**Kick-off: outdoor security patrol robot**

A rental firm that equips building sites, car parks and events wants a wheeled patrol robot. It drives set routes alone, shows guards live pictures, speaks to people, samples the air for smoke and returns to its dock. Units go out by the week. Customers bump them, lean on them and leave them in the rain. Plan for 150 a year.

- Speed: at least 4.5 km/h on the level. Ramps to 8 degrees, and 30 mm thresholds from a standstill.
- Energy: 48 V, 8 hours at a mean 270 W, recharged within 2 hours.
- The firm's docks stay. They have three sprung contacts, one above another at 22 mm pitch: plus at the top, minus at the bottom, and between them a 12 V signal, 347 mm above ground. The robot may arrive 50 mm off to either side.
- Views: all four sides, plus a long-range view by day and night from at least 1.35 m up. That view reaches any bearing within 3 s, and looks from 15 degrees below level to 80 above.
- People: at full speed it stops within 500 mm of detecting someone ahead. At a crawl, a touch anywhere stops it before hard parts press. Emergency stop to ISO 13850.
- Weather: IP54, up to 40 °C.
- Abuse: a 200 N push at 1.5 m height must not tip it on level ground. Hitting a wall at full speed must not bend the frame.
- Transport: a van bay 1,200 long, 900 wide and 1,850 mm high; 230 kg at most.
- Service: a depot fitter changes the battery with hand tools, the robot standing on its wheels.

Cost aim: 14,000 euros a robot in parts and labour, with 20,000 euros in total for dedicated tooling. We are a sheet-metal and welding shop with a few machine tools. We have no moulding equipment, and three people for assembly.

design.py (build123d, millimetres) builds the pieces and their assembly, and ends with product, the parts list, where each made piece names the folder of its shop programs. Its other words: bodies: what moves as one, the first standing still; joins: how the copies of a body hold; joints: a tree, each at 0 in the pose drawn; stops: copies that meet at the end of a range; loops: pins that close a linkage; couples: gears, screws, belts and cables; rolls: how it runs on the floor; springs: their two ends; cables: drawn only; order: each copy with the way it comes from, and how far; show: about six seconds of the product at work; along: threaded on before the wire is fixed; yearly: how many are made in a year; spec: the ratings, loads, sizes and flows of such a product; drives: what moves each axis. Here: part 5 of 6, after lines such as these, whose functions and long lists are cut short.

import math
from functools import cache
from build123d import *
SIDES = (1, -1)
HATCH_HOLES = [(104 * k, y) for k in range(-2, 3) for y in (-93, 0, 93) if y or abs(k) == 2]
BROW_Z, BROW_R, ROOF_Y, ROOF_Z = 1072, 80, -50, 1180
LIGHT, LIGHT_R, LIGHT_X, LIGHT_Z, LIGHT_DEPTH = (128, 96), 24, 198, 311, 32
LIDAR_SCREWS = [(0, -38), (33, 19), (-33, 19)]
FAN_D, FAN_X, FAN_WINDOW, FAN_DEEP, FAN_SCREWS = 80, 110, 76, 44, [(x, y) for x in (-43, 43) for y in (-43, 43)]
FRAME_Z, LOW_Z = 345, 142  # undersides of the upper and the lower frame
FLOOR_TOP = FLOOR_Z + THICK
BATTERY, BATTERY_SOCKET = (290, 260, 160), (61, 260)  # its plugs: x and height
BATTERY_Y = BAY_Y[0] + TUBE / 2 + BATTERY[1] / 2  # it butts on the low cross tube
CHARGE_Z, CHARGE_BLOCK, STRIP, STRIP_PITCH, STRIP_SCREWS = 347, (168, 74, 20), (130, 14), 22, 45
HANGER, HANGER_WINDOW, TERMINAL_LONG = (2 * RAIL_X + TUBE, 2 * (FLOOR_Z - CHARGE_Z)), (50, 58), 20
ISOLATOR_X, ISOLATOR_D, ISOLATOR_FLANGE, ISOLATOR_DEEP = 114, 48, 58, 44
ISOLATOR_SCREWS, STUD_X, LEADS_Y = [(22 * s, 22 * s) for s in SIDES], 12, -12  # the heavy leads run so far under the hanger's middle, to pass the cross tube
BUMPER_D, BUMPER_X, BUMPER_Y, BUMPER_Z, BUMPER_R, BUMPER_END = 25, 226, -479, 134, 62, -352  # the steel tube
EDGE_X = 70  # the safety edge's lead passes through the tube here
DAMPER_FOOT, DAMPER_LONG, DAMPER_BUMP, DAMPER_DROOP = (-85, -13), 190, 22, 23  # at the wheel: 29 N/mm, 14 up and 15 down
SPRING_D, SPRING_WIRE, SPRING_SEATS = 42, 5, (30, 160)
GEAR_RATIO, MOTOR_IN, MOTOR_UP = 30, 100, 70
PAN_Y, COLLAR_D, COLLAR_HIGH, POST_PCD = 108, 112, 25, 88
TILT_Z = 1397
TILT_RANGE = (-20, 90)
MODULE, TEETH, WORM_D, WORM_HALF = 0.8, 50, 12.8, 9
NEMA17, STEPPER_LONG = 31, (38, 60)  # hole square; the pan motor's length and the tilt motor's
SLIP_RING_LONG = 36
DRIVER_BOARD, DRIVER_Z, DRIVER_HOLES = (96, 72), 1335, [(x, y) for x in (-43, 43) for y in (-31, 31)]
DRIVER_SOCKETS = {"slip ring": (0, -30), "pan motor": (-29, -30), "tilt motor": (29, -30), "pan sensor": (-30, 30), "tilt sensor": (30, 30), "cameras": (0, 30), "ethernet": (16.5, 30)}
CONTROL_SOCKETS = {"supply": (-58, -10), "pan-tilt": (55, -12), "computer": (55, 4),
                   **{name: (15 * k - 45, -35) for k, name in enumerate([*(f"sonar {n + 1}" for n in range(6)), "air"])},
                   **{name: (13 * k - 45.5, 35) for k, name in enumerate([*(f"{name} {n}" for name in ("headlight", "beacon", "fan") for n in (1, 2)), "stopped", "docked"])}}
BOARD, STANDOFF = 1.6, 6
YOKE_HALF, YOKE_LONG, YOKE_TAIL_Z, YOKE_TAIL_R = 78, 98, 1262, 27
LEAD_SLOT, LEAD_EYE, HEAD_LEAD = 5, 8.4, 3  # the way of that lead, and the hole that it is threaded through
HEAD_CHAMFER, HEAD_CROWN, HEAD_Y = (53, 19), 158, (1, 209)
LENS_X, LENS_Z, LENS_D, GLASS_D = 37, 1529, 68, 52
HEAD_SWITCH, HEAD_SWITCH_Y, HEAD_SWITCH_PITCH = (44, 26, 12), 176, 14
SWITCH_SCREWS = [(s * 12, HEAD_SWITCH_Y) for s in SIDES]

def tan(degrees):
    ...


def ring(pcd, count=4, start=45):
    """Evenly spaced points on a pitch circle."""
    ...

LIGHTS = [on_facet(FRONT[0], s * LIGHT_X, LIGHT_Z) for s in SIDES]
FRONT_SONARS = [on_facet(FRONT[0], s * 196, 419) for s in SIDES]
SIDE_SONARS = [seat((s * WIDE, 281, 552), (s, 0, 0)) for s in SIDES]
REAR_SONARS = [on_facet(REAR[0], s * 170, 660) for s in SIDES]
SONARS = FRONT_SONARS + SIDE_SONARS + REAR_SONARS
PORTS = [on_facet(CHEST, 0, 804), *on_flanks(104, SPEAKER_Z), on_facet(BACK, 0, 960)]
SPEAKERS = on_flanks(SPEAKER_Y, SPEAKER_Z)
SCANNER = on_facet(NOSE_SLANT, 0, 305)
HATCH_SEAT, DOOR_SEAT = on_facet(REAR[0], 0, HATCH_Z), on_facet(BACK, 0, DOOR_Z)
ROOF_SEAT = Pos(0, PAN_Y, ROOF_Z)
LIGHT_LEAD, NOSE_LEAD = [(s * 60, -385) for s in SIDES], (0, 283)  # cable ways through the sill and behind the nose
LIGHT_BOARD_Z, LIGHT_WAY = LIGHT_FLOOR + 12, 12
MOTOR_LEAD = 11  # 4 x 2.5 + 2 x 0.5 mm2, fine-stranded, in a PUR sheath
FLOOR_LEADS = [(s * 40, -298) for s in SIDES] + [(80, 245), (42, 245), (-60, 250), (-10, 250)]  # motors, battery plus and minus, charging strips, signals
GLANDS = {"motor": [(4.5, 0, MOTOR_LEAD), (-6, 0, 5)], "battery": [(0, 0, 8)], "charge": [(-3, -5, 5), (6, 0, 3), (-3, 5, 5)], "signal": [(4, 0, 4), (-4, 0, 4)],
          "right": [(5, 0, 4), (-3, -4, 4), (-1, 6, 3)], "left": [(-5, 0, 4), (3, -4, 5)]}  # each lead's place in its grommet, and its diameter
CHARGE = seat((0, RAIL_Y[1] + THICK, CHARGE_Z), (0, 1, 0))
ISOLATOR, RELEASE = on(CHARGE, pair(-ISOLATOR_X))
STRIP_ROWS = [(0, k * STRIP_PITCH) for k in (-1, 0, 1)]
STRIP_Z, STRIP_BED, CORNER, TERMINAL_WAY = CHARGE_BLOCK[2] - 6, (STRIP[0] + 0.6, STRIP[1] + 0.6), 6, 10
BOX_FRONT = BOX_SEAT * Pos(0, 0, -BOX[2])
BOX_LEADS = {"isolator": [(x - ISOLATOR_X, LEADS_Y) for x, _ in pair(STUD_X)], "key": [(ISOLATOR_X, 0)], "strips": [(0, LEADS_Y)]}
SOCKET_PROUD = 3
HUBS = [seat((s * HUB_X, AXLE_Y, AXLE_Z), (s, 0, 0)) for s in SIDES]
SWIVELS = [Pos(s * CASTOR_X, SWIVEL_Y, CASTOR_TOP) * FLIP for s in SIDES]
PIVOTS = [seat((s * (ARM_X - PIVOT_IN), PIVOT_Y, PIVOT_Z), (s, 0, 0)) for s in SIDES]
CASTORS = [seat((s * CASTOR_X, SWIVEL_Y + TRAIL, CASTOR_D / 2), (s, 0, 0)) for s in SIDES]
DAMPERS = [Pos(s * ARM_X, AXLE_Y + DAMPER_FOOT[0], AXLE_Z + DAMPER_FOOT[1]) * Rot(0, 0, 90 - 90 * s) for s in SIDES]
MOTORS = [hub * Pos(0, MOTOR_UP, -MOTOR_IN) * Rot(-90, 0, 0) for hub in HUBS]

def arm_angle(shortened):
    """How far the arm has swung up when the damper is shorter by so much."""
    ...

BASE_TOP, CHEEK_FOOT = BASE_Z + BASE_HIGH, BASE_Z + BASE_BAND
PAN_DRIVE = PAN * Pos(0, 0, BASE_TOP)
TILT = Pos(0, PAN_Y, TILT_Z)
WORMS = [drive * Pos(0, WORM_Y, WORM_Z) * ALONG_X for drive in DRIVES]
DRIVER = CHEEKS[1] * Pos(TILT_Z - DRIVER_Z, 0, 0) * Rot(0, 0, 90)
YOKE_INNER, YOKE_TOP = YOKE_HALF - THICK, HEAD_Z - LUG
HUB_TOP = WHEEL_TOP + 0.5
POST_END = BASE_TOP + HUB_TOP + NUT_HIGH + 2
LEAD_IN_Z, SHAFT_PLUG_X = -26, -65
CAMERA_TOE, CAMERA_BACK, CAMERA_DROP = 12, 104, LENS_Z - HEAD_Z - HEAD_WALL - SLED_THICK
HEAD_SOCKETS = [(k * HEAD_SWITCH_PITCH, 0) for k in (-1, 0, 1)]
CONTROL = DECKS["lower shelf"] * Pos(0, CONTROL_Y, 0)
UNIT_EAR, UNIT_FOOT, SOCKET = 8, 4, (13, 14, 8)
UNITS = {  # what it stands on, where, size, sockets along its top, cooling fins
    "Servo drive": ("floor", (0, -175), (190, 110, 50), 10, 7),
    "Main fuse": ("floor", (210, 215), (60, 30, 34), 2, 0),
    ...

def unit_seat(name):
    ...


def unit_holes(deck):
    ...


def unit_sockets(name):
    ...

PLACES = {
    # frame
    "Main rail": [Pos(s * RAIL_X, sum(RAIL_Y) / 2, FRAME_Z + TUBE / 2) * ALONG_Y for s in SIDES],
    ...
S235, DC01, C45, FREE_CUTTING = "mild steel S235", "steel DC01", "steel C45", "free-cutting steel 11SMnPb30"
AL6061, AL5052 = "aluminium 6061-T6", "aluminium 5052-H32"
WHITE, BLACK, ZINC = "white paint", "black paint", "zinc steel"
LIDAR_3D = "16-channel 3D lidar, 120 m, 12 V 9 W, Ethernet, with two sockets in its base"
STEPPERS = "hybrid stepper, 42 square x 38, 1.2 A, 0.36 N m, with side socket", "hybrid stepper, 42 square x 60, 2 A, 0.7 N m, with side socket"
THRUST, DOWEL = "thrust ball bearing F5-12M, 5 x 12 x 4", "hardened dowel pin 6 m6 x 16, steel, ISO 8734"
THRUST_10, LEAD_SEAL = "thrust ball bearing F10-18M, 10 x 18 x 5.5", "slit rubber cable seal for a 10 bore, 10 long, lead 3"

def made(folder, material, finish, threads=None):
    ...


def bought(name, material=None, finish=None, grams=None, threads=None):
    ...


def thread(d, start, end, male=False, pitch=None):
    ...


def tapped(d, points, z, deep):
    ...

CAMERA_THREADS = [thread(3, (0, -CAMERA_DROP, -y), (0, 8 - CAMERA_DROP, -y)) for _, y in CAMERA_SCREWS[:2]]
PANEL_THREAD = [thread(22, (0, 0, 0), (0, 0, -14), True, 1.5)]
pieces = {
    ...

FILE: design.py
    "Gasket spacer": bought("round spacer M5 x 2, plain, outside 10", AL6061, "aluminium", 0.3),
    "Hatch gasket": made("hatch_gasket", "foam", "black foam"),
    "Hatch": made("hatch", AL5052, WHITE),
    "Back door": made("back_door", AL5052, WHITE),
    "Hatch screw": bought("ISO7380 M5x10", finish=ZINC),
    "Nose": made("nose", DC01, WHITE),
    "Nose cheek right": made("nose_cheek_right", DC01, WHITE),
    "Nose cheek left": made("nose_cheek_left", DC01, WHITE),
    "Canopy": made("canopy", AL5052, WHITE),
    "Canopy screw": bought("ISO4762 M4x12", finish=ZINC),
    "Scanner": bought("2D lidar 270 degrees, 10 m, 24 V, Ethernet, with switched fields and two field outputs", "PC", "black plastic", 250),
    "Headlight housing": made("headlight_housing", "PA12", "white plastic"),
    "Headlight board": made("headlight_board", "FR4", "white"),
    "Headlight screw": bought("TAPPING 2.9x9.5"),
    "Headlight grommet": bought("rubber grommet for a 12 hole, lead 4, 2 wall", "rubber EPDM", "black rubber", 1),
    "Headlight lens": made("headlight_lens", "acrylic", "#fffbe8 plastic"),
    "Sonar": bought("waterproof ultrasonic sensor with two probes, 12 V, RS-485", "ABS", "black plastic", 45),
    "Sonar pad": made("sonar_pad", "foam", "black foam"),
    "Small ring": bought("ORING 18x2"),
    "Antenna": bought("glass-fibre Wi-Fi antenna 290 long, M16 bulkhead", "PBT-GF30", "light grey plastic", 160, [thread(16, (0, 0, 0), (0, 0, -16), True, 1.5)]),
    "Antenna nut": bought("hex lock nut M16x1.5", "brass C360", "nickel", 3, [thread(16, (0, 0, 0), (0, 0, 2.8), pitch=1.5)]),
    "Stud": bought("weld stud M4 x 13 with a 9 flange, steel 4.8, copper plated", "mild steel S235", "copper plated steel", 1.5, [thread(4, (0, 0, 1), (0, 0, 13), True)]),
    "Nose stud": bought("weld stud M4 x 12, ISO 13918 PT, steel 4.8, copper plated", "mild steel S235", "copper plated steel", 1.1, [thread(4, (0, 0, 1), (0, 0, 12), True)]),
    "Stud nut": bought("flange nut M4, DIN 6923", "mild steel S235", "zinc steel", 1.2, [thread(4, (0, 0, 0), (0, 0, 4.6))]),
    "Waist gasket": made("waist_gasket", "foam", "black foam"),
    "Waist ring": made("waist_ring", S235, WHITE),
    "Waist washer": bought("large or penny washer M5, 25 x 2, zinc steel", "mild steel S235", "zinc steel", 7.4),
    "Waist screw": bought("ISO7380 M5x12", finish=ZINC),
    "Flank": made("flank", DC01, WHITE),
    "Chest": made("chest", DC01, WHITE),
    "Recess floor": made("recess_floor", DC01, WHITE),
    "Recess wall": made("recess_wall", DC01, WHITE),
    "Recess ceiling": made("recess_ceiling", DC01, WHITE),
    "Crown": made("crown", DC01, WHITE),
    "Back panel": made("back_panel", DC01, WHITE),
    "Roof doubler": made("roof_doubler", S235, WHITE),
    "Lidar shelf": made("lidar_shelf", S235, WHITE),
    "Vent filter": made("vent_filter", "foam", "grey foam"),
    "Roof washer": bought("bonded seal M6, 6.7 x 11 x 1, nitrile", "mild steel S235", ZINC, 0.4),
    "Roof screw": bought("ISO7380 M6x25", finish=WHITE),
    "Lidar ring": bought("ORING 90x2"),
    "Lidar base": bought(LIDAR_3D, "aluminium 6061-T6", "polished aluminium", 400, tapped(4, LIDAR_SCREWS, 0, 9)),
    "Lidar window": bought(LIDAR_3D, "PC", "#1e6ad2 plastic", 330),
    "Lidar cap": bought(LIDAR_3D, "aluminium 6061-T6", "polished aluminium", 140),
    "Lidar screw": bought("ISO4762 M4x12", finish=ZINC),
    "Camera port": made("camera_port", "PA12", "#e6eaf2 plastic"),
    "Port pad": made("port_pad", "foam", "black foam"),
    "Fixed camera": bought("network camera module with infrared lamp and microphone, PoE", "ABS", "black plastic", 90),
    "Speaker ring": bought("ORING 162x2"),
    "Speaker": bought("weatherproof loudspeaker 165, 4 ohm 20 W, with grille ring", "ASA", "black plastic", 750),
    "Speaker nut": bought("CLINCH M4"),
    "Speaker screw": bought("ISO7380 M4x10", finish="blackened steel"),
    "Microphone": bought("audio pickup capsule 12 V with windscreen", "ABS", "dark grey plastic", 20),
    "Microphone bezel": made("microphone_bezel", "stainless steel 303", "polished steel"),
    "Microphone nut": bought("CLINCH M3"),
    "Microphone screw": bought("ISO4762 M3x8", finish="blackened steel"),
    "Beacon lens": made("beacon_lens", "resin", "#f4f05a plastic"),
    "Beacon plinth": made("beacon_plinth", "PA12", "white plastic"),
    "Beacon foot": made("beacon_foot", "PA12", "white plastic"),
    "Beacon ring": bought("ORING 33x1.5"),
    "Beacon lamp": bought("amber LED strobe module 12 V 3 W", "PC", "#f0b020 plastic", 30),
    "Beacon screw": bought("TAPPING 2.9x9.5"),
    "Chevron bezel": made("chevron_bezel", "acrylic", "light grey plastic"),
    "Upper chevron": made("upper_chevron", "acrylic", "#1464d2 plastic"),
    "Lower chevron": made("lower_chevron", "acrylic", "#b4f014 plastic"),
    "Button ring": bought("ORING 23x1.5"),
    "Stop button": bought("emergency stop button 22 mm, 40 mm head, twist release, 2 NC", "PA6", "red plastic", 56, PANEL_THREAD),
    "Reset button": bought("push button 22 mm, blue, 1 NO, IP66", "PA6", "#1464d2 plastic", 35, PANEL_THREAD),
    "Stop nut": bought("panel nut M22x1.5", "PA6", "grey plastic", 4, [thread(22, (0, 0, 0), (0, 0, 6), pitch=1.5)]),
    "Fan": bought("filter fan 80 mm with louvred grille, 12 V 2 W, IP54", "PBT-GF30 V0", "light grey plastic", 170, tapped(4, FAN_SCREWS, 0, -10)),
    "Fan screw": bought("ISO7380 M4x10", finish=ZINC),
    "Pan post": made("pan_post", AL6061, "polished aluminium", [thread(25, (0, 0, BASE_TOP + HUB_TOP), (0, 0, POST_END), True, 1.5)]),
    "Post ring": bought("ORING 100x2"),
    "Post screw": bought("ISO4762 M6x16", finish=ZINC),
    "Slip ring": bought("capsule slip ring 22, Ethernet, 4 x 5 A and 2 x 2 A", "PC", "black plastic", 50),
    "Slip ring screw": bought("ISO4762 M3x8", finish=ZINC),
    "Pan base": made("pan_base", AL6061, WHITE),
    "Pan seal": bought("rotary shaft seal 30 x 47 x 7, type A, nbr", "rubber", "black rubber", 14),
    "Pan bearing inner": bought("BEARING 6005"),
    "Pan bearing outer": bought("BEARING 6005"),
    "Tilt bearing inner": bought("BEARING 6805"),
    "Tilt bearing outer": bought("BEARING 6805"),
    "Pan spacer": made("pan_spacer", AL6061, "aluminium"),
    "Clutch hub": made("clutch_hub", "stainless steel 303", "steel"),
    "Tolerance ring": bought("tolerance ring 30 x 32 x 8, slips at 12 N m", "stainless steel 304", "steel", 2),
    "Worm wheel": bought("throated worm wheel, module 0.8, 50 teeth, single start, right hand, bore 32", "phosphor bronze", "bronze", 34),
    "Hub set screw": bought("ISO4026 M4x5"),
    "Hub pin": bought("slotted spring pin ISO 8752 6 x 32, heavy duty, 26 kN", "spring steel", "oiled spring steel", 4.2),
    "Worm bracket": made("worm_bracket", AL6061, "aluminium"),
    "Bracket screw": bought("ISO4762 M4x14", finish=ZINC),
    "Worm": made("worm", C45, "steel"),
    "Worm set screw": bought("ISO4026 M3x4"),
    "Worm bearing inner": bought("BEARING 625"),
    "Worm bearing outer": bought("BEARING 625"),
    "Worm shim": bought("shim ring 5 x 10 x 1, DIN 988, chosen to take up the end play", "steel DC01", "steel", 0.5),
    "Thrust race": bought(THRUST, "bearing steel 100Cr6", "steel", 1.3),
    "Thrust seat": bought(THRUST, "bearing steel 100Cr6", "steel", 0.8),
    "Back thrust seat": bought(THRUST_10, "bearing steel 100Cr6", "steel", 2),
    "Back thrust race": bought(THRUST_10, "bearing steel 100Cr6", "steel", 3.4),
    "Pan stepper": bought(STEPPERS[0], "electrical steel M400-50A", "black paint", 210, tapped(3, ring(NEMA17 * math.sqrt(2)), 0, 4.5)),
    "Pan rotor": bought(STEPPERS[0], "steel C45", "steel", 65),
    "Tilt stepper": bought(STEPPERS[1], "electrical steel M400-50A", "black paint", 360, tapped(3, ring(NEMA17 * math.sqrt(2)), 0, 4.5)),
    "Tilt rotor": bought(STEPPERS[1], "steel C45", "steel", 120),
    "Stepper screw": bought("ISO4762 M3x10", finish=ZINC),
    "Home sensor": bought("reflective optical switch 5 V", "PC", "black plastic", 2),
    "Sensor screw": bought("ISO4762 M3x8", finish=ZINC),
    "Cheek": made("cheek", AL6061, WHITE),
    "Cheek pin": bought(DOWEL, "bearing steel 100Cr6", "steel", 3.5),
    "Cheek screw": bought("ISO4762 M4x20", finish=ZINC),
    "Tilt seal": bought("rotary shaft seal 25 x 37 x 5, type A, nbr", "rubber", "black rubber", 6),
    "Stop pin": bought(DOWEL, "bearing steel 100Cr6", "steel", 3.5),
    "Driver board": made("driver_board", "FR4", "green"),
    "Tilt shaft": made("tilt_shaft", "stainless steel 303", "steel"),
    "Shaft plug": bought(LEAD_SEAL, "rubber EPDM", "black rubber", 1),
    "Stop collar": made("stop_collar", C45, ZINC),
    "Collar set screw": bought("ISO4026 M6x10"),
    "Stop finger": bought(DOWEL, "bearing steel 100Cr6", "steel", 3.5),
    "Body cover": made("body_cover", AL5052, WHITE),
    "Cover gasket": bought("self-adhesive closed-cell EPDM sealing tape, 3 thick", "foam", "black foam", 5),
    "Cover spacer": bought("round spacer M3 x 2, plain, outside 6", AL6061, "aluminium", 0.1),
    "Cover screw": bought("ISO10642 M3x12", finish=WHITE),
    "Yoke arm": made("yoke_arm", AL5052, WHITE),
    "Yoke screw": bought("ISO10642 M4x12", finish=ZINC),
    "Yoke nut": bought("CLINCH M5"),
    "Yoke cover": made("yoke_cover", AL5052, WHITE),
    "Head foot": made("head_foot", AL5052, "dark grey paint"),
    "Head housing": made("head_housing", "aluminium 6063-T6", WHITE),
    "Head screw": bought("ISO4762 M5x25", finish=ZINC),
    "Access plug": bought("rubber blanking plug for a 10 hole", "rubber EPDM", "black rubber", 1),
    "Head plug": bought(LEAD_SEAL, "rubber EPDM", "black rubber", 1),
    "Camera sled": made("camera_sled", AL5052, "aluminium"),
    "Head face": made("head_face", AL5052, WHITE),
    "Face pin": bought("hardened dowel pin 3 m6 x 10, steel, ISO 8734", "bearing steel 100Cr6", "steel", 0.6),
    "Window ring": made("window_ring", AL6061, BLACK),
    "Window glass": bought("coated glass window 52 x 3", "glass", "#14284b glass", 16),
    "Zoom camera": bought("network zoom camera block 30x, 12 V 5 W", "ABS", "black plastic", 280, CAMERA_THREADS),
    "Night camera": bought("low-light network camera block, 12 V 4 W", "ABS", "black plastic", 220, CAMERA_THREADS),
    "Head switch": bought("miniature Ethernet switch, 3 ports, each with 12 V, 0.5 W", "PC-ABS V0", "#24407a plastic", 20, tapped(3, [(x, 0) for x, _ in SWITCH_SCREWS], 0, 8)),
    "Camera screw": bought("ISO10642 M3x16", finish=WHITE),
    "Head gasket": made("head_gasket", "foam", "black foam"),
    "Back spacer": bought("round spacer M3 x 2, plain, outside 6", AL6061, "aluminium", 0.1),
    "Head back": made("head_back", AL5052, WHITE),
    "Back screw": bought("ISO7380 M3x12", finish=ZINC),
    "Hood": made("hood", AL5052, WHITE),
    "Hood spacer": bought("nylon spacer sleeve 4.3 x 8 x 5.4", "PA6", "white plastic", 0.3),
    "Hood screw": bought("ISO7380 M4x14", finish=WHITE),
}
PLACE = {f"{name}-{k + 1}": place for name, places in PLACES.items() for k, place in enumerate(places)}


def of(*names):
    return [f"{name}-{k + 1}" for name in names for k in range(len(PLACES[name]))]


def share(k, count, *names):
    """The k-th of so many equal shares of each piece's copies."""
    return [copy for name in names for n in [len(PLACES[name]) // count] for copy in of(name)[k * n:k * n + n]]


def near(name, seats, reach):
    return [copy for copy in of(name) if any((PLACE[copy].position - s.position).length < reach for s in seats)]


def axis_of(place, sign=1):
    return [round(sign * v, 6) + 0 for v in Plane(place).z_dir]


# ---------------------------------------------------------------- what moves as one, and how
X, Y, Z = [1, 0, 0], [0, 1, 0], [0, 0, 1]
BACKWARD, FORWARD, ABOVE, BELOW = Y, [0, -1, 0], Z, [0, 0, -1]
HANDS = ("right", "left")
HUB_FIXED, HUB_TURNING = ("Hub housing", "Hub bearing outer", "Hub seal"), ("Hub bearing inner", "Hub spacer")
SMALL_FIXED = ("Small bearing inner", "Pivot collar", "Pivot nut")
bodies, joints, loops, couples, stops, springs, drives = {"chassis": []}, [], [], [], [], [], []


def hinge(name, parent, moves, place, axis, **more):
    joints.append({"name": name, "type": "hinge", "on": parent, "moves": moves, "at": list(place.position), "axis": axis, **more})


for k, hand in enumerate(HANDS):
    pins, nuts, n = share(k, 2, "Damper pin"), share(k, 2, "Damper nut"), k + 1
    bodies |= {
        f"{hand} arm": share(k, 4, *HUB_FIXED, "Small bearing outer") + share(k, 2, "Swing arm", "Pivot tube", "Hub screw", "Gearbox case", "Motor stator", "Motor brake", "Motor encoder", "Motor screw") + [f"Damper bush-{2 * k + 1}"],
        f"{hand} wheel": share(k, 4, *HUB_TURNING) + share(k, 2, "Axle", "Key", "Gearbox output", "Drive rim", "Drive tyre", "Wheel screw", "Hub cap", "Cap ring") + [f"Lock nut-{n}"],
        f"{hand} rotor": share(k, 2, "Motor rotor", "Gearbox input"),
        f"{hand} damper": [f"Damper cylinder-{n}", pins[1], nuts[1]],
        f"{hand} damper rod": [f"Damper rod-{n}", f"Damper spring-{n}", pins[0], nuts[0]],
        f"{hand} fork": share(k + 2, 4, *HUB_TURNING, *SMALL_FIXED) + share(k, 2, "Castor stem", "Fork top", "Fork leg", "Fork leg left", "Fork screw", "Castor spacer", "Castor bolt") + [f"Lock nut-{n + 2}"],
        f"{hand} castor wheel": share(k + 2, 4, "Small bearing outer") + share(k, 2, "Castor rim", "Castor tyre")}
    travel = [arm_angle(-DAMPER_DROOP), arm_angle(DAMPER_BUMP)]
    hinge(f"{hand} suspension", "chassis", f"{hand} arm", PIVOTS[k], [-1, 0, 0], range=travel)
    hinge(f"{hand} drive", f"{hand} arm", f"{hand} wheel", HUBS[k], X)
    hinge(f"{hand} motor", f"{hand} arm", f"{hand} rotor", MOTORS[k], Z)
    hinge(f"{hand} damper eye", "chassis", f"{hand} damper", DAMPERS[k] * Pos(0, 0, DAMPER_LONG), X, range=[-3, 3])
    joints.append({"name": f"{hand} damper stroke", "type": "slide", "on": f"{hand} damper", "moves": f"{hand} damper rod", "at": list(DAMPERS[k].position), "axis": Z, "range": [-DAMPER_DROOP, DAMPER_BUMP]})
    hinge(f"{hand} swivel", "chassis", f"{hand} fork", SWIVELS[k], Z)
    hinge(f"{hand} castor", f"{hand} fork", f"{hand} castor wheel", CASTORS[k], X)
    loops.append({"between": [f"{hand} damper rod", f"{hand} arm"], "at": list(DAMPERS[k].position), "axis": X})
    couples.append({"follows": f"{hand} motor", "drive": f"{hand} drive", "ratio": GEAR_RATIO * SIDES[k], "between": [f"Gearbox input-{n}", f"Gearbox output-{n}"], "unit": True})
    stops += [{"joint": f"{hand} suspension", "at": end, "between": [f"Damper rod-{n}", f"Damper cylinder-{n}"]} for end in travel]
    springs.append({"copy": f"Damper spring-{n}", **{end: [body, list((DAMPERS[k] * Pos(0, 0, z)).position)] for end, body, z in zip(("from", "to"), (f"{hand} damper rod", f"{hand} damper"), SPRING_SEATS)}})
    drives.append({"joint": f"{hand} drive", "by": [f"Motor stator-{n}", f"Motor rotor-{n}"], "rated": 34, "peak": 60, "speed": 600, "brake": True})  # 1.27 N m x 30 x 0.9, of which a slope of 10 degrees takes 27; 5.5 km/h

HEAD_PIECES = ("Yoke arm", "Yoke screw", "Yoke nut", "Yoke cover", "Head foot", "Head housing", "Head screw", "Access plug", "Head plug", "Camera sled", "Head face", "Window ring", "Window glass",
               "Face pin", "Zoom camera", "Night camera", "Head switch", "Camera screw", "Head gasket", "Back spacer", "Head back", "Back screw", "Hood", "Hood spacer", "Hood screw")
bodies["pan body"] = of("Pan base", "Pan seal", "Pan bearing outer", "Tilt bearing outer", "Worm bracket", "Bracket screw", "Worm bearing outer", "Thrust seat", "Back thrust seat", "Pan stepper", "Tilt stepper",
                        "Stepper screw", "Home sensor", "Sensor screw", "Cheek", "Cheek pin", "Cheek screw", "Tilt seal", "Stop pin", "Driver board",
                        "Body cover", "Cover gasket", "Cover spacer", "Cover screw") + share(1, 2, "Standoff", "Board screw")
bodies["head"] = of(*HEAD_PIECES, "Tilt shaft", "Hub pin", "Shaft plug", "Tilt bearing inner", "Stop collar", "Collar set screw", "Stop finger") + share(
    1, 2, "Clutch hub", "Tolerance ring", "Worm wheel", "Hub set screw")
hinge("pan", "chassis", "pan body", PAN_DRIVE, Z)
hinge("tilt", "pan body", "head", TILT, [-1, 0, 0], range=TILT_RANGE)  # the controller's range; the stop pins lie 2 degrees beyond each end
for k, (name, rated, peak) in enumerate((("pan", 3.6, 5.2), ("tilt", 6.6, 10))):  # 0.24 and 0.45 N m at 580 rpm, x 50 x 0.3 in grease; the worms lock themselves
    motor = of(f"{name.title()} stepper", f"{name.title()} rotor")
    bodies[f"{name} worm"] = share(k, 2, "Worm", "Worm set screw", "Worm shim", "Thrust race", "Back thrust race", "Worm bearing inner") + motor[1:]
    hinge(f"{name} motor", "pan body", f"{name} worm", WORMS[k], axis_of(WORMS[k]))
    couples.append({"follows": f"{name} motor", "drive": name, "ratio": TEETH * (-1, 1)[k], "between": [f"Worm-{k + 1}", f"Worm wheel-{k + 1}"]})
    drives.append({"joint": name, "by": motor, "rated": rated, "peak": peak, "speed": 70})


# ---------------------------------------------------------------- joins: MIG on frame and tower, TIG on the skin, capacitor discharge for the studs
# Screws without a lock nut go in with threadlocker. The skin's seams are welded tight and ground; only the skirts are spot welded.
# Bearings' inner rings slide on and are clamped. The upper shell's weight rests on the tower, and the shims set the squeeze of the waist gasket.
# All ball bearings are sealed (2RS). Worms and wheels are packed with lithium grease with MoS2; the cheeks stand on the base on flange sealant.
# The sill lands on the floor on a bead of mastic that stays soft, so that the shell still lifts off; it is no join, and isn't drawn
def join(how, host, *others):
    return [[host, other, how] for other in others]


IN_HATCH, IN_DOOR, IN_WAIST = slice(len(HATCH_HOLES)), slice(len(HATCH_HOLES), 2 * len(HATCH_HOLES)), slice(2 * len(HATCH_HOLES), None)  # of nuts, spacers and screws
joins = [*join("weld", "Main rail-1", *of("Cross tube")[:4], "Frame post-2", "Frame post-3", "Damper lug-1", "Castor plate-1", "Charge hanger-1", "Floor-1"),
         *join("weld", "Main rail-2", *of("Cross tube")[:4], "Frame post-4", "Frame post-5", "Damper lug-2", "Castor plate-2", "Charge hanger-1", "Floor-1"),
         *join("weld", "Low rail-1", "Frame post-2", "Frame post-3", "Cross tube-5", "Low beam-1"),
         *join("weld", "Low rail-2", "Frame post-4", "Frame post-5", "Cross tube-5", "Low beam-1"),
         *join("weld", "Spine-1", "Frame post-1", "Cross tube-5", "Front beam-1"), *join("weld", "Cross tube-1", "Frame post-1"),
         *join("weld", "Low beam-1", *of("Pivot lug", "Runner")), *join("weld", "Runner tie-1", *of("Runner")),

         *join("weld", "Floor-1", "Charge hanger-1"), *join("weld", "Deck-1", *of("Coaming")), *join("weld", *of("Coaming")),
         *join("weld", "Bumper-1", *of("Bumper strut")), *join("press", "Bumper-1", *of("Bumper plug", "Lead sleeve")), *join("glue", "Bumper-1", "Safety edge-1"),
         *join("glue", "Rear panel-1", "Rear safety edge-1"), *join("glue", "Terminal box-1", "Box gasket-1"), *join("press", "Terminal box-1", *of("Box insert")),
         *join("weld", "Tower top-1", *of("Tower post")), *join("weld", "Lower shelf-1", *of("Tower tie")[:2]), *join("weld", "Upper shelf-1", *of("Tower tie")[2:]),
         *join("weld", "Front panel-1", *of("Side panel right", "Side panel left", "Shoulder right", "Shoulder left", "Arch strip", "Deck", "Sill")),
         *join("weld", "Rear panel-1", *of("Side panel right", "Side panel left", "Deck", "Sill")),
         *join("press", "Rear panel-1", *of("Clinch nut")[IN_HATCH]), *join("press", "Sill-1", *of("Sill nut")), *join("press", "Deck-1", *of("Clinch nut")[IN_WAIST]),
         *join("weld", "Nose-1", *of("Nose cheek right", "Nose cheek left"), *near("Stud", [SCANNER], 45)),
         *join("weld", "Front panel-1", *near("Stud", LIGHTS, 82), *near("Stud", FRONT_SONARS, 40)), *join("weld", "Rear panel-1", *near("Stud", REAR_SONARS, 40)),
         *join("weld", "Waist ring-1", *of("Chest", "Flank", "Back panel")), *join("glue", "Waist ring-1", "Waist gasket-1"),
         *join("weld", "Recess floor-1", *of("Chest", "Recess wall", "Lidar shelf")), *join("weld", "Recess ceiling-1", *of("Crown", "Recess wall")),
         *join("weld", "Crown-1", *of("Back panel", "Roof doubler")), *join("press", "Crown-1", *of("Microphone nut")),
         *join("weld", "Chest-1", *near("Stud", PORTS[:1], 52)), *join("weld", "Back panel-1", *near("Stud", PORTS[3:], 52)), *join("press", "Back panel-1", *of("Clinch nut")[IN_DOOR]),
         *join("glue", "Chest-1", *of("Chevron bezel", "Upper chevron", "Lower chevron")), *join("glue", "Hatch-1", "Hatch gasket-1"), *join("glue", "Back door-1", "Hatch gasket-2"),
         *join("press", "Cheek-2", *of("Stop pin")), *join("press", "Stop collar-1", "Stop finger-1"), *join("glue", "Body cover-1", "Cover gasket-1"), *join("press", "Head housing-1", *of("Face pin")),
         *join("press", "Pan base-1", "Pan seal-1", *of("Cheek pin")), *join("glue", "Head face-1", "Head housing-1", *of("Window ring")), *join("glue", "Head back-1", "Head gasket-1"),
         *join("press", "Tilt shaft-1", "Shaft plug-1", "Hub pin-1"), *join("press", "Clutch hub-2", "Hub pin-1"),
         *join("press", "Head housing-1", "Head plug-1", *of("Access plug")), *join("glue", "Recess ceiling-1", *of("Vent filter")),
         *[j for k, wall in enumerate(("Chest-1", *of("Flank"), "Back panel-1")) for j in join("glue", f"Camera port-{k + 1}", wall, f"Port pad-{k + 1}")],  # sealant; the pad is self-adhesive
         *[j for k in range(4) for j in join("press", f"Hub housing-{k + 1}", *share(k, 4, "Hub seal", "Hub bearing outer"))]]
for k, hand in enumerate(HANDS):
    n = k + 1
    joins += [*join("weld", f"Tower foot-{n}", *share(k, 2, "Tower post")), *join("weld", f"Swing arm-{n}", f"Pivot tube-{n}"), *join("weld", f"Fork top-{n}", *share(k, 2, "Fork leg", "Fork leg left")),
              *join("weld", f"Tower post-{2 * k + 1}", "Tower tie-1", "Tower tie-3"), *join("weld", f"Tower post-{2 * k + 2}", "Tower tie-2", "Tower tie-4"),
              *join("press", f"Axle-{n}", f"Gearbox output-{n}"),  # a transition fit (m6): the key carries the torque, the output's own bearings hold it in its case
              *join("press", f"Cap ring-{n}", f"Drive rim-{n}", f"Hub cap-{n}"),  # the squeezed O-ring's friction; the cap is prised off by its groove
              *join("press", f"Swing arm-{n}", f"Damper bush-{2 * k + 1}"), *join("press", f"Damper lug-{n}", f"Damper bush-{2 * n}"),
              *join("press", f"Castor plate-{n}", f"Swivel cap-{n}"), *join("glue", f"Yoke arm-{n}", f"Yoke cover-{n}"), *join("press", f"Yoke arm-{n}", *share(k, 2, "Yoke nut")),
              *join("press", f"Cheek-{n}", f"Tilt seal-{n}", f"Tilt bearing outer-{n}"),
              *join("press", f"Tolerance ring-{n}", f"Clutch hub-{n}", f"Worm wheel-{n}"),  # it slips at 12 N m, over three times the head's weight
              *join("press", f"Worm bracket-{n}", f"Worm bearing outer-{n}"), *join("press", "Pan base-1", f"Pan bearing outer-{n}"),
              *join("press", f"Pivot tube-{n}", *share(k, 4, "Small bearing outer")), *join("press", f"Castor rim-{n}", *share(k + 2, 4, "Small bearing outer")),
              *join("weld", f"Side panel {hand}-1", f"Shoulder {hand}-1", f"Skirt {hand}-1", "Sill-1", *near("Stud", [SIDE_SONARS[k]], 40)),
              *join("weld", f"Shoulder {hand}-1", "Deck-1"), *join("weld", f"Nose cheek {hand}-1", *share(k, 2, "Nose stud")),
              *join("weld", f"Flank-{n}", *of("Chest", "Recess floor", "Recess wall", "Recess ceiling", "Crown", "Back panel"), *near("Stud", [PORTS[n]], 52)),
              *join("press", f"Flank-{n}", *share(k, 2, "Speaker nut")), *join("glue", f"Flank-{n}", f"Beacon plinth-{n}", f"Beacon foot-{n}"),
              *join("glue", f"Headlight housing-{n}", f"Headlight lens-{n}"), *join("glue", f"Window ring-{n}", f"Window glass-{n}")]


# ---------------------------------------------------------------- order of assembly
def put(what, way=1, travel=40, then=()):
    """Steps that bring these copies from that way; 1 or -1: along each one's own z. then: the further moves out of a closed room."""
    ways = {}
    for copy in [what] if isinstance(what, str) else what:
        ways.setdefault(tuple(axis_of(PLACE[copy], way) if way in (1, -1) else way), []).append(copy)
    return [{"put": those, **({"path": [[travel * v for v in w], *then]} if then else {"from": list(w), "travel": travel})} for w, those in ways.items()]


def group(name, first, *steps):
    return [{"group": name, "steps": [{"put": first if isinstance(first, list) else [first]}, *[s for some in steps for s in some]]}]


def bearing(name, n, way, travel=40):
    return put([f"{name} inner-{n}", f"{name} outer-{n}"], way, travel)


def hub(k, shaft):
    n = k + 1
    return group(f"hub {n}", f"Hub housing-{n}", bearing("Hub bearing", 2 * k + 1, -1), put(f"Hub spacer-{n}", 1, 90), bearing("Hub bearing", 2 * n, 1),
                 put(f"Hub seal-{n}"), put(shaft, 1, 150), put(f"Lock nut-{n}", 1, 60))


def small_hub(k, spacer):
    return bearing("Small bearing", 2 * k + 2, -1) + put(spacer, 1, 120) + bearing("Small bearing", 2 * k + 1, 1) + put(share(k, 4, "Pivot collar"))


def studs(seats, reach):
    return put(near("Stud", seats, reach), 1, 15)


def nuts(seats, reach, travel=12, then=()):
    return put(near("Stud nut", seats, reach), 1, travel, then)


UNDERSIDE = [[0, 0, -600]]  # both shells are fitted out through their open bottoms
FLOOR_UNITS = [name for name in UNITS if "shelf" not in UNITS[name][0]]
FLOOR_SCREWS = len(unit_holes("floor"))

order = [{"put": of("Main rail")[:1]}, *put(of("Cross tube")[:4], ABOVE, 60), *put("Main rail-2", ABOVE, 60), *put(of("Frame post", "Damper lug", "Castor plate"), BELOW),
         *put(of("Low rail"), BELOW), *put("Cross tube-5", BELOW, 60), *put("Spine-1", BELOW, 60), *put(of("Front beam", "Low beam"), BELOW), *put(of("Pivot lug"), BELOW, 80),
         *put(of("Runner"), BELOW), *put("Runner tie-1", BELOW), *put("Charge hanger-1"), *put("Floor-1"), *put(of("Motor grommet", "Battery grommet", "Charge grommet", "Signal grommet"))]
order += group("tower", "Tower foot-1", put(of("Tower post")[:2], ABOVE), put(of("Tower tie"), [-1, 0, 0]), put(of("Tower post")[2:], [-1, 0, 0]), put("Tower foot-2", BELOW),
               put("Lower shelf-1"), put("Upper shelf-1"), put("Tower top-1"))
order += [*put(of("Tray mount")), *put("Tray-1"), *put(of("Tray screw")), *put(of(*FLOOR_UNITS)), *put(of("Unit screw")[:FLOOR_SCREWS] + of("Computer screw"), 1, 80),
          *put("@tower", ABOVE), *put(of("Tower bolt")), *put(of("Tower nut"))]
for k, s in enumerate(SIDES):
    n, out, inward = k + 1, [s, 0, 0], [-s, 0, 0]
    order += hub(k, f"Axle-{n}") + hub(k + 2, f"Castor stem-{n}") + group(f"fork {n}", f"Fork top-{n}", put(share(k, 2, "Fork leg", "Fork leg left"), BELOW))
    order += group(f"arm {n}", f"Swing arm-{n}", put(f"Pivot tube-{n}", -1, 60), put(f"Damper bush-{2 * k + 1}"), small_hub(k, f"Pivot spacer-{n}"), put(f"@hub {n}", out, 80), put(f"Key-{n}", ABOVE, 15),
                   put(share(k, 2, "Gearbox case", "Gearbox output", "Gearbox input"), inward, 60), put(share(k, 2, "Hub screw"), 1, 32),
                   put(share(k, 2, "Motor stator", "Motor rotor", "Motor brake", "Motor encoder"), ABOVE), put(share(k, 2, "Motor screw"), 1, 20))
    order += group(f"cap {n}", f"Hub cap-{n}", put(f"Cap ring-{n}", -1, 10))
    order += [*put(f"@arm {n}", BELOW, 300), *put(f"Pivot shim-{n}", BELOW), *put(f"Pivot bolt-{n}", 1, 160), *put(f"Pivot nut-{n}", 1, 25),
              *put(f"Damper bush-{2 * n}"), *put(f"Swivel cap-{n}", ABOVE, 12, [[s * 200, 0, 0]]),
              *put(share(k, 2, "Damper rod", "Damper cylinder", "Damper spring"), FORWARD, 55, [[s * 200, 0, 0]]), *put(share(k, 2, "Damper pin"), 1, 45), *put(share(k, 2, "Damper nut"), 1, 15),
              *put(f"Wheel guard-{n}", out, 120), *put(share(k, 2, "Guard screw"), 1, 15),
              *put(share(k, 2, "Drive rim", "Drive tyre"), out, 70), *put(share(k, 2, "Wheel screw")), *put(f"@cap {n}", out),
              *put(f"@hub {n + 2}", BELOW), *put(share(k, 2, "Swivel screw")), *put(f"@fork {n}", BELOW), *put(share(k, 2, "Fork screw"), 1, 20)]
    order += group(f"castor wheel {n}", share(k, 2, "Castor rim", "Castor tyre"), small_hub(k + 2, f"Castor spacer-{n}"))
    order += [*put(f"@castor wheel {n}", BACKWARD, 200), *put(f"Castor bolt-{n}", 1, 110), *put(f"Pivot nut-{n + 2}", 1, 25)]
order += group("bumper", "Bumper-1", put(of("Bumper strut")), put(of("Bumper plug", "Lead sleeve")), put("Safety edge-1", FORWARD))
order += [*put("@bumper", FORWARD, 120), *put(of("Bumper screw"), 1, 60)]
order += put(of("Belly plate"), BELOW) + put(of("Belly screw"))
order += group("terminal box", "Terminal box-1", put(of("Box insert")), put(of("Isolator grommet", "Release grommet", "Strip grommet"), 1, 80), put("Box gasket-1"))
order += group("charging block", "Charge block-1", put(of("Charge strip")), put(of("Strip screw")), put(of("Terminal post")), put("Block gasket-1", -1), put(of("Terminal screw")))
order += [*put("Button ring-5"), *put("Release switch-1", 1, 60), *put("Stop nut-5", 1, 50, UNDERSIDE), *put("@terminal box", FORWARD, 10, [[0, 0, -8], [0, -35, 0], [0, 0, -100], [0, 200, 0]]), *put(of("Box screw")),
          *put("@charging block", BACKWARD), *put(of("Block screw")), *put("Isolator ring-1"), *put("Isolator-1", 1, 60), *put(of("Isolator screw"))]
SHELF_SCREWS = FLOOR_SCREWS + len(unit_holes("lower shelf"))
for some in ("Router-1", of("Unit screw")[FLOOR_SCREWS:SHELF_SCREWS], share(0, 2, "Standoff"), "Control board-1", share(0, 2, "Board screw"),
             of("Network switch", "Amplifier"), of("Unit screw")[SHELF_SCREWS:]):
    order += put(some, ABOVE, 70, [[0, -400, 0]])

order += group("nose", "Nose cheek right-1", put("Nose-1", FORWARD), put("Nose cheek left-1", [-1, 0, 0]), put(of("Nose stud"), 1, 15), studs([SCANNER], 45),
               put("Scanner-1", -1, 60), nuts([SCANNER], 45))
for k in range(2):
    order += group(f"headlight {k + 1}", f"Headlight housing-{k + 1}", put(f"Headlight grommet-{k + 1}", -1, 10), put(f"Headlight board-{k + 1}"),
                   put(share(k, 2, "Headlight screw")), put(f"Headlight lens-{k + 1}"))
    order += group(f"side {k + 1}", f"Side panel {HANDS[k]}-1", studs([SIDE_SONARS[k]], 40))
order += group("rear panel", "Rear panel-1", put(of("Clinch nut")[IN_HATCH]), studs(REAR_SONARS, 40)) + group("deck", "Deck-1", put(of("Clinch nut")[IN_WAIST]))
order += group("sill", "Sill-1", put(of("Sill nut")))
order += group("lower shell", "Front panel-1", studs(LIGHTS, 82), studs(FRONT_SONARS, 40), put("@sill", BACKWARD), put("@side 1", X), put("@side 2", [-1, 0, 0]),
               put(of("Skirt right", "Skirt left", "Arch strip"), BELOW), put("@rear panel", BACKWARD), put(of("Shoulder right"), X), put(of("Shoulder left"), [-1, 0, 0]),
               put("@deck", ABOVE), put("Coaming-1"), put("Coaming-2"), put(of("Sill grommet right", "Sill grommet left"), 1, 20, [[0, 120, 0], *UNDERSIDE]), put("@nose", FORWARD), put(of("Stud nut")[-4:], 1, 30, UNDERSIDE),
               put("Canopy-1", FORWARD), put(of("Canopy screw"), 1, 30, UNDERSIDE), put(["@headlight 1", "@headlight 2"], BACKWARD, 70, UNDERSIDE), nuts(LIGHTS, 82, 70, UNDERSIDE),
               put(of("Sonar pad"), -1, 100, UNDERSIDE), put(of("Sonar"), -1, 100, UNDERSIDE), nuts(SONARS, 40, 100, UNDERSIDE),
               put(of("Small ring")[:2]), put(of("Antenna")), put(of("Antenna nut"), 1, 25, [[0, -120, 0], *UNDERSIDE]), put("Rear safety edge-1", BACKWARD))
OVER_CASTORS = of("Shell screw")[3::4]
order += put("@lower shell", ABOVE, 1100) + put([screw for screw in of("Shell screw") if screw not in OVER_CASTORS], 1, 340) + put(OVER_CASTORS, 1, 140)

order += group("worm drive 1", "Worm bracket-1", bearing("Worm bearing", 1, 1, 60)) + group("worm drive 2", "Worm bracket-2", bearing("Worm bearing", 2, 1, 60))
for k in range(2):
    n = k + 1
    order += group(f"stepper {n}", drives[2 + k]["by"], put(share(k, 2, "Thrust seat", "Thrust race"), -1), put(f"Worm shim-{n}", -1), put(f"Worm-{n}", -1), put(f"Worm set screw-{n}", 1, 10),
                   put(share(k, 2, "Back thrust race", "Back thrust seat"), -1))
    order += group(f"clutch {n}", f"Clutch hub-{n}", put(f"Tolerance ring-{n}"), put(f"Worm wheel-{n}"))
    order += group(f"gear {n}", f"@worm drive {n}", put(f"@stepper {n}", axis_of(WORMS[k]), 70), put(share(k, 2, "Stepper screw"), 1, 12))
    order += group(f"cheek {n}", f"Cheek-{n}", bearing("Tilt bearing", n, 1), put(f"Tilt seal-{n}"))
order += group("pan base", "Pan base-1", bearing("Pan bearing", 1, -1), put("Pan seal-1"), put("Pan spacer-1"), bearing("Pan bearing", 2, 1), put(of("Cheek pin")))
order += group("stop collar", "Stop collar-1", put("Stop finger-1"))
order += group("driven side", "@cheek 1", put("Tilt shaft-1", [-1, 0, 0], 40), put("Shaft plug-1", -1, 20), put("@clutch 2", [-1, 0, 0], 140), put("Hub pin-1"), put("Hub set screw-2", 1, 10),
               put("Home sensor-2", BACKWARD), put("Sensor screw-2", 1, 10),
               put("@gear 2", FORWARD), put(share(1, 2, "Bracket screw"), 1, 20), put("@stop collar", [-1, 0, 0], 60), put("Collar set screw-1", 1, 12))
order += group("board side", "@cheek 2", put(of("Stop pin")), put(share(1, 2, "Standoff")), put("Driver board-1"), put(share(1, 2, "Board screw")))
order += group("face", "Head face-1", put(of("Window ring"), -1), put(of("Window glass"), -1)) + group("back", "Head back-1", put("Head gasket-1"), put(of("Back spacer")))
order += group("head", "Head housing-1", put(of("Face pin")), put("@face", FORWARD), put("Camera sled-1", BACKWARD, 200), put("Head plug-1", BELOW))
for k in range(2):
    order += group(f"yoke arm {k + 1}", f"Yoke arm-{k + 1}", put(share(k, 2, "Yoke nut")))
order += group("cover", "Body cover-1", put("Cover gasket-1", BELOW, 240), put(of("Cover spacer"), -1, 10, UNDERSIDE))
order += group("pan-tilt unit", "Pan post-1", put("Post ring-1", -1), put("Slip ring-1", -1), put(of("Slip ring screw")), put("@pan base", ABOVE, 90), put("@clutch 1", ABOVE, 60), put("Lock nut-5"),
               put("Hub set screw-1", 1, 10), put("Home sensor-1", FORWARD), put("Sensor screw-1", 1, 10), put("@gear 1", BACKWARD, 70), put(share(0, 2, "Bracket screw"), 1, 20),
               put("@driven side", X, 150), put("@board side", [-1, 0, 0]), put(of("Cheek screw"), 1, 25), put("@cover", ABOVE, 240), put(of("Cover screw")),
               put("@yoke arm 1", X, 90), put("@yoke arm 2", [-1, 0, 0], 90), put(of("Yoke screw")), put("Yoke cover-1", X), put("Yoke cover-2", [-1, 0, 0]),
               put("Head foot-1"), put("@head", ABOVE), put(of("Head screw"), 1, 150), put(of("Access plug")),
               put(of("Zoom camera", "Night camera"), BACKWARD, 220), put("Head switch-1", BACKWARD, 80), put(of("Camera screw"), 1, 20),
               put("@back", BACKWARD), put(of("Back screw")), put(of("Hood spacer")), put("Hood-1", ABOVE), put(of("Hood screw")))

for k in range(2):
    order += group(f"flank {k + 1}", f"Flank-{k + 1}", put(share(k, 2, "Speaker nut")), studs([PORTS[k + 1]], 52))
order += group("crown", "Crown-1", put(of("Microphone nut")), put("Roof doubler-1", BELOW)) + group("recess floor", "Recess floor-1", put("Lidar shelf-1", BELOW))
order += group("chest", "Chest-1", studs(PORTS[:1], 52)) + group("back panel", "Back panel-1", studs(PORTS[3:], 52), put(of("Clinch nut")[IN_DOOR]))
order += group("lidar", of("Lidar base", "Lidar window", "Lidar cap"), put("Lidar ring-1", -1))
order += group("upper shell", "Waist ring-1", put("@chest", ABOVE), put("@recess floor", BACKWARD), put("Recess wall-1", BACKWARD), put("Recess ceiling-1", FORWARD),
               put("@crown", ABOVE), put("@back panel", BACKWARD), put("@flank 1", axis_of(SPEAKERS[0])), put("@flank 2", axis_of(SPEAKERS[1])),
               put("Waist gasket-1", BELOW), put("@lidar", ABOVE, 2, [[0, -150, 0]]), put(of("Lidar screw"), 1, 15),
               put(of("Vent filter"), -1, 5, [[0, 200, 0], *UNDERSIDE]),
               put(of("Camera port"), -1, 60, UNDERSIDE), put(of("Port pad"), -1, 60, UNDERSIDE), put(of("Fixed camera"), -1, 60, UNDERSIDE), nuts(PORTS, 52, 60, UNDERSIDE),
               put(of("Button ring")[:4] + ["Button ring-6"] + of("Speaker ring") + ["Small ring-3"]), put(of("Stop button", "Reset button", "Air sensor"), 1, 60),
               put(of("Stop nut")[:4] + ["Stop nut-6"], 1, 90, UNDERSIDE),
               put(of("Speaker"), 1, 70), put(of("Speaker screw")),
               put("Microphone-1"), put("Microphone bezel-1"), put(of("Microphone screw")), put("Beacon lens-1", X), put("Beacon lens-2", [-1, 0, 0]),
               put(of("Beacon ring"), -1, 70, UNDERSIDE), put(of("Beacon lamp"), -1, 70, UNDERSIDE), put(of("Beacon screw"), 1, 70, UNDERSIDE),
               put("Beacon plinth-1", X), put("Beacon plinth-2", [-1, 0, 0]), put("Beacon foot-1", X), put("Beacon foot-2", [-1, 0, 0]),
               put("Chevron bezel-1"), put(of("Upper chevron", "Lower chevron")), put("@pan-tilt unit", ABOVE), put(of("Post screw"), 1, 20))
order += [*put(of("Tower shim")), *put(share(0, 2, "Waist washer")), *put("@upper shell", ABOVE, 500), *put(of("Roof washer")), *put(of("Roof screw"), 1, 25),
          *put(share(1, 2, "Waist washer")), *put(of("Waist screw"), 1, 15)]
order += group("hatch", "Hatch-1", put("Hatch gasket-1", -1), put(of("Gasket spacer")[IN_HATCH], -1), put(of("Fan"), -1), put(of("Fan screw")))
order += group("door", "Back door-1", put("Hatch gasket-2", -1), put(of("Gasket spacer")[IN_DOOR], -1))
order += group("battery", "Battery-1", put("Battery shoe-1", BELOW), put(of("Shoe screw")))
order += put("@hatch", BACKWARD, 60) + put("@door", axis_of(DOOR_SEAT)) + put(of("Hatch screw")) + put("@battery", BACKWARD, 640) + put(of("Battery screw", "Battery stop screw"))

# ---------------------------------------------------------------- wiring
# 48 V, 60 A: battery - isolator - main fuse - power block; from there through the drive contactor to the servo drive (2 x 12 A, 30 A peak), in 10 mm2 cores.
#   2.4 kWh last 8 h at a mean 270 W. The battery reports its charge and temperature to the navigation computer by CAN.
# Charging, 33 A for 1.5 h in 6 mm2: the minus strip is wired straight to the power block, and the plus strip through the charge contactor.
#   The dock feeds that contactor's coil with 12 V between the middle strip and minus: the plus strip is dead off the dock, and a flat battery
#   charges all the same. Its auxiliary contact tells the control board that the robot is docked.
#   The strips' terminals, the isolator's and the key switch's lie in the sealed terminal box.
# 24 V, 6 A from its converter, 5.3 A at most: the servo drive's logic and brake outputs (2 x 0.4 A), the brake release's charger, and the safety relay, which passes it on
#   to the slope switch, the 2D lidar and, through the slip ring, to the pan-tilt unit: one pair of 5 A ways for its logic and cameras (0.6 A), and one pair,
#   over a contact, for its steppers (2.8 A: 42 W at their shafts and 24 W lost, behind a 4 A fuse).
# 12 V, 20 A from its converter through the fuse block: both computers, switch, router, amplifier, control board (3 A) and the 3D lidar.
# Wheel motors: a 4 x 2.5 + 2 x 0.5 mm2 cable carries the phases and the brake, and a screened one the encoder, each to the servo drive.
# Every stop is of category 1. The safety relay first has the servo drive brake by its motors, at their peak torque (828 N, 4.1 m/s2; its resistor takes what
#   a full battery can't), and takes its enable away 0.5 s later, when the robot stands. Only then do the spring brakes close: they hold the robot, and
#   stop it only if the power fails. The drive tries each against its motor whenever the robot leaves the dock.
# All three stop buttons and both safety edges stop it so; they also cut the steppers' supply at once, and the drive contactor with the enable.
#   The relay tells the control board, and only the reset button closes it again.
# The 2D lidar's field, as wide as the robot, stops it for as long as something stands there. The relay sets the drive's safe speed limit and the field together;
#   each stop below has 0.1 s of delay in it:
#   level, while the slope switch is closed (under 2 degrees): 5 km/h, a stop in 395 and a field of 410, at whose end the scan is still 59 above the ground;
#   on slopes to 10 degrees, and ahead of the route's ramps and humps: 3 km/h, a stop in 226 downhill and a field of 250, where the scan is 152 high and clears a ramp;
#   in close work, without a field: 0.1 m/s, which the front edge covers. Sonars and 3D lidar call for this at what hangs above the scan;
#   backward, and for the tail in a turn on the spot: 0.1 m/s, which the rear edge covers. In such a turn 26 N m a wheel keep the tail's push under 130 N.
# The key switch makes the brake release open the safety relay and feed both brakes from its own battery: a dead robot can be pushed.
# The control board switches headlights, beacons and fans, and polls the six sonars, the air sensor and the driver board by RS-485.
#   Its 12 V outputs have JST XH plugs and its two contact inputs Micro-Fit plugs, so that no contact can be plugged across an output.
# The driver board runs both steppers (1.2 and 2 A a phase, from 3 A drivers) and their home sensors, and gives the head 12 V. That and the Ethernet link leave it
#   in one six-core lead, unbroken through the tilt shaft and up the yoke to the head's switch, which serves both cameras. It is plugged into the board before
#   the body's cover goes on, threaded ahead of yoke arm and head, and gets its other plug's housing at the head's open back.
# The network switch links computers, router, lidars and the head by Ethernet, and powers the four fixed cameras over it.
# A lead is drawn as one cable with all its cores. Its plugs and lugs, and the ties that hold it to frame, tower and skin, aren't drawn
POWER, RED, DATA, SIGNAL = "black rubber", "#c0281e plastic", "#2458b0 plastic", "grey plastic"
STUB = 16


def straight(place, x=0, y=0, z=0, out=-1):
    """The first stretch of a lead, from its terminal."""
    return [(place * Pos(x, y, z + k * out * STUB)).position for k in (0, 1)]


def plug(name, k):
    return straight(unit_seat(name), *unit_sockets(name)[k], UNITS[name][2][2] + SOCKET[2], 1)


def control(name):
    return straight(CONTROL, *CONTROL_SOCKETS[name], STANDOFF + BOARD, 1)


def driver(name):
    return straight(DRIVER, *DRIVER_SOCKETS[name], STANDOFF + BOARD, 1)[0]


def rising(hole, gland, k, z, turn=1):
    """From that height up through its place in a grommet."""
    x, y, _ = GLANDS[gland][k]
    return [(hole[0] + turn * x, hole[1] + turn * y, height) for height in (z, FLOOR_TOP + STUB)]


def laid(start, moves, end):
    """Corners of a lead that runs along the axes: "z470 x" rises to 470, then goes across as far as its end lies."""
    corners, goal = [Vector(p) for p in start], tuple(Vector(end[-1]))
    for move in moves.split():
        k, p = "xyz".index(move[0]), list(corners[-1])
        p[k] = float(move[1:] or goal[k])
        corners.append(Vector(p))
    return corners[:-1] + [Vector(p) for p in end[::-1]]


def bent(body, corners, radius):
    """Points and directions along straight runs with round bends."""
    points = [Vector(p) for p in corners]
    points = [p for a, p, b in zip([None, *points], points, [*points[1:], None]) if a is None or b is None or (p - a).get_angle(b - p) > 0.1]
    ways = [(b - a).normalized() for a, b in zip(points, points[1:])]
    marks = [(points[0], ways[0])]
    for p, u, v in zip(points[1:], ways, ways[1:]):
        back = radius * tan(u.get_angle(v) / 2)
        marks += [(p - u * back, u), (p + v * back, v)]
    return [[body, [round(c, 2) for c in p], [round(c, 4) for c in way]] for p, way in [*marks, (points[-1], ways[-1])]]


def cable(d, finish, *runs):
    """runs: (body, corners); from one body to the next the cable hangs free."""
    return {"d": d, "finish": finish, "through": [mark for body, corners in runs for mark in bent(body, corners, 3.3 * d)]}


def fixed(d, finish, start, moves, end, moving=()):
    return cable(d, finish, *moving, ("chassis", laid(start, moves, end)))


def motor_lead(k, z, half, *way):
    """The part of a motor's lead that swings with its arm, from the front of its socket; from its end it hangs free, and rises to the floor."""
    socket = (MOTORS[k] * Pos(0, 35, z)).position - Vector(0, half, 0)
    return [(f"{HANDS[k]} arm", [socket - Vector(SIDES[k] * inward, ahead, down) for inward, ahead, down in ((0, 0, 0), *way)])]


def motor_cable(k, socket):
    """Untied from the motor's plug to the floor, in one wide bend: pivot, plug and grommet lie in line, so the arm's travel
    hardly stretches it. Above the floor it arches over to that socket of the servo drive."""
    up, down = rising(FLOOR_LEADS[k], "motor", 0, 335, SIDES[k]), plug("Servo drive", socket)
    arch = [(x, y, 510) for x, y, _ in (up[0], down[0])]
    return cable(MOTOR_LEAD, "#e07818 plastic", *motor_lead(k, 60, 10, (0, 45, 0)), ("chassis", [*up, *arch, *down[::-1]]))


def headlight_lead(k):
    s = SIDES[k]
    return [straight(LIGHTS[k], z=LIGHT_BOARD_Z - 1)[0], (s * LIGHT_X, -360, LIGHT_Z), (s * 115, -360, LIGHT_Z), *rising(LIGHT_LEAD[k], HANDS[k], 0, LIGHT_Z)]


def scanner_lead(k):
    s = SIDES[k]
    return [*[(SCANNER * Pos(8 * s, y, -28)).position for y in (30, 66)], *rising(LIGHT_LEAD[k], HANDS[k], 1, 314)]


def boxed(terminal, x, y):
    """From a terminal out through that place in the terminal box's front."""
    return [*terminal, *[(BOX_FRONT * Pos(x, y, z)).position for z in (14, -30)]]


def under_floor(lead, hole, gland, k):
    """On under the cross tube and above the battery's way out, and up through a grommet."""
    up = rising(hole, gland, k, lead[-1].Z)
    return [*lead, (up[0][0], 300, lead[-1].Z), *up]


def strip_lead(row):
    x, y, _ = GLANDS["charge"][row]
    return under_floor(boxed(straight(CHARGE, *STRIP_ROWS[row], STRIP_Z - TERMINAL_LONG - 2.7), x, LEADS_Y + y), FLOOR_LEADS[4], "charge", row)


def battery_lead(x, long=30):
    y, z = BATTERY_Y + BATTERY[1] / 2 + SOCKET_PROUD, BATTERY_SOCKET[1]
    return [(x, y, z), (x, y + long, z)]


def head_socket(k):
    """From that socket of the head's switch up to the height of the lenses."""
    x, y, z = (PLACES["Head switch"][0] * Pos(*HEAD_SOCKETS[k], HEAD_SWITCH[2] + 5)).position
    return [(x, y, z), (x, y, LENS_Z)]


ISOLATOR_OUT, ISOLATOR_IN = (boxed(straight(CHARGE, *stud, -ISOLATOR_DEEP)[:1], *stud) for stud in BOX_LEADS["isolator"])
BATTERY_LEAD = [*battery_lead(BATTERY_SOCKET[0] + 8, 60), (ISOLATOR_X + STUD_X, 320, CHARGE_Z + LEADS_Y), *ISOLATOR_IN[::-1]]
PLUS_LEAD = under_floor(ISOLATOR_OUT, FLOOR_LEADS[2], "battery", 0)
MINUS_LEAD = [*battery_lead(BATTERY_SOCKET[0] - 8, 16), *rising(FLOOR_LEADS[3], "battery", 0, BATTERY_SOCKET[1])]
GAUGE_LEAD = [*battery_lead(-BATTERY_SOCKET[0], 20), *rising(FLOOR_LEADS[5], "signal", 0, BATTERY_SOCKET[1])]
KEY_LEAD = [*straight(RELEASE, z=-48), *[(-ISOLATOR_X, y, z) for y, z in ((418, CHARGE_Z), (392, 315), (300, 315))], *rising(FLOOR_LEADS[5], "signal", 1, 315)]
EDGE_LEAD = [(EDGE_X, BUMPER_Y - BUMPER_D / 2, BUMPER_Z), (EDGE_X, -445, BUMPER_Z), (EDGE_X, -425, LOW_Z + 5), (EDGE_X, -378, LOW_Z + 5), *rising(LIGHT_LEAD[0], "right", 2, 280)]
SLOT_X, SLOT_Z = HEAD_LEAD / 2 + 0.1 - YOKE_HALF, YOKE_TOP - HEAD_LEAD / 2 - 0.7
YOKE_LEAD = [(x, PAN_Y, z) for x, z in ((LEAD_IN_Z + 1, TILT_Z - 14), (LEAD_IN_Z + 1, TILT_Z), (SLOT_X, TILT_Z), (SLOT_X, SLOT_Z), (0, SLOT_Z), (0, LENS_Z))] + head_socket(1)[::-1]
CAMERA_REAR, RING_TOP, ROW_Z = HEAD_Y[0] + CAMERA_BACK, ROOF_Z + 9, DRIVER_Z - 30
cables = [
    # 48 V
    cable(8, RED, ("chassis", BATTERY_LEAD)),
    fixed(8, RED, PLUS_LEAD, "z465 y315 x y z", plug("Main fuse", 1)),
    fixed(8, RED, plug("Main fuse", 0), "z515 y105 x y z", plug("Power block", 7)),
    fixed(8, POWER, MINUS_LEAD, "z460 x-20 y155 x y z", plug("Power block", 6)),
    fixed(8, RED, plug("Power block", 4), "z490 x y z", plug("Drive contactor", 0)),
    fixed(8, RED, plug("Drive contactor", 2), "z490 y-310 x y z", plug("Servo drive", 0)),
    fixed(8, POWER, plug("Power block", 5), "z495 y-150 x y z", plug("Servo drive", 1)),
    fixed(6, POWER, plug("Power block", 0), "z480 x y z", plug("Converter 24 V", 3)),
    fixed(6, POWER, plug("Power block", 1), "z460 y135 x y z", plug("Converter 12 V", 1)),
    fixed(5, RED, plug("Power block", 2), "z450 y140 x z490 y z", plug("Charge contactor", 0)),
    fixed(3, POWER, plug("Power block", 8), "z460 y150 z495 x y z", plug("Charge contactor", 2)),
    fixed(5, RED, strip_lead(2), "z480 x y z", plug("Charge contactor", 3)),
    fixed(5, POWER, strip_lead(0), "z470 y x z", plug("Power block", 3)),
    fixed(3, SIGNAL, strip_lead(1), "z485 y165 x y z", plug("Charge contactor", 1)),
    fixed(4, SIGNAL, GAUGE_LEAD, "z420 y z x", plug("Navigation computer", 4)),
    # wheel motors and encoders
    motor_cable(0, 6),
    fixed(5, "#3c9a46 plastic", rising(FLOOR_LEADS[0], "motor", 1, 310, 1), "x-25 z475 x y z", plug("Servo drive", 5), motor_lead(0, 129, 8, (0, 18, 0), (33, 18, 0), (33, 18, 34))),
    motor_cable(1, 3),
    fixed(5, "#3c9a46 plastic", rising(FLOOR_LEADS[1], "motor", 1, 310, -1), "z475 y-235 x-75 y-180 x y z", plug("Servo drive", 4), motor_lead(1, 129, 8, (0, 18, 0), (33, 18, 0), (33, 18, 34))),
    # 24 V and the safety loop
    fixed(4, POWER, plug("Converter 24 V", 0), "z455 y-125 x40 z495 y x z", plug("Safety relay", 0)),
    fixed(4, POWER, plug("Converter 24 V", 1), "z480 y-115 z445 x z485 y z", plug("Servo drive", 2)),
    fixed(4, POWER, plug("Converter 24 V", 2), "z495 y-205 x-75 y x z", plug("Brake release", 0)),
    fixed(4, SIGNAL, KEY_LEAD, "z485 x30 y-210 x y z", plug("Brake release", 1)),
    fixed(4, POWER, plug("Brake release", 2), "z500 y z470 x z", plug("Servo drive", 9)),
    fixed(4, SIGNAL, plug("Brake release", 3), "z y-20 x290 y175 x y", plug("Safety relay", 12)),
    fixed(4, POWER, plug("Safety relay", 9), "z505 y190 x130 z x y", straight(ROOF_SEAT, -7, 0, -SLIP_RING_LONG)),
    fixed(4, POWER, plug("Safety relay", 10), "z500 y-360 x185 z415 x85 y x z", scanner_lead(0)),
    fixed(3, SIGNAL, plug("Safety relay", 8), "z505 y170 x120 z640 x y z", control("stopped")),
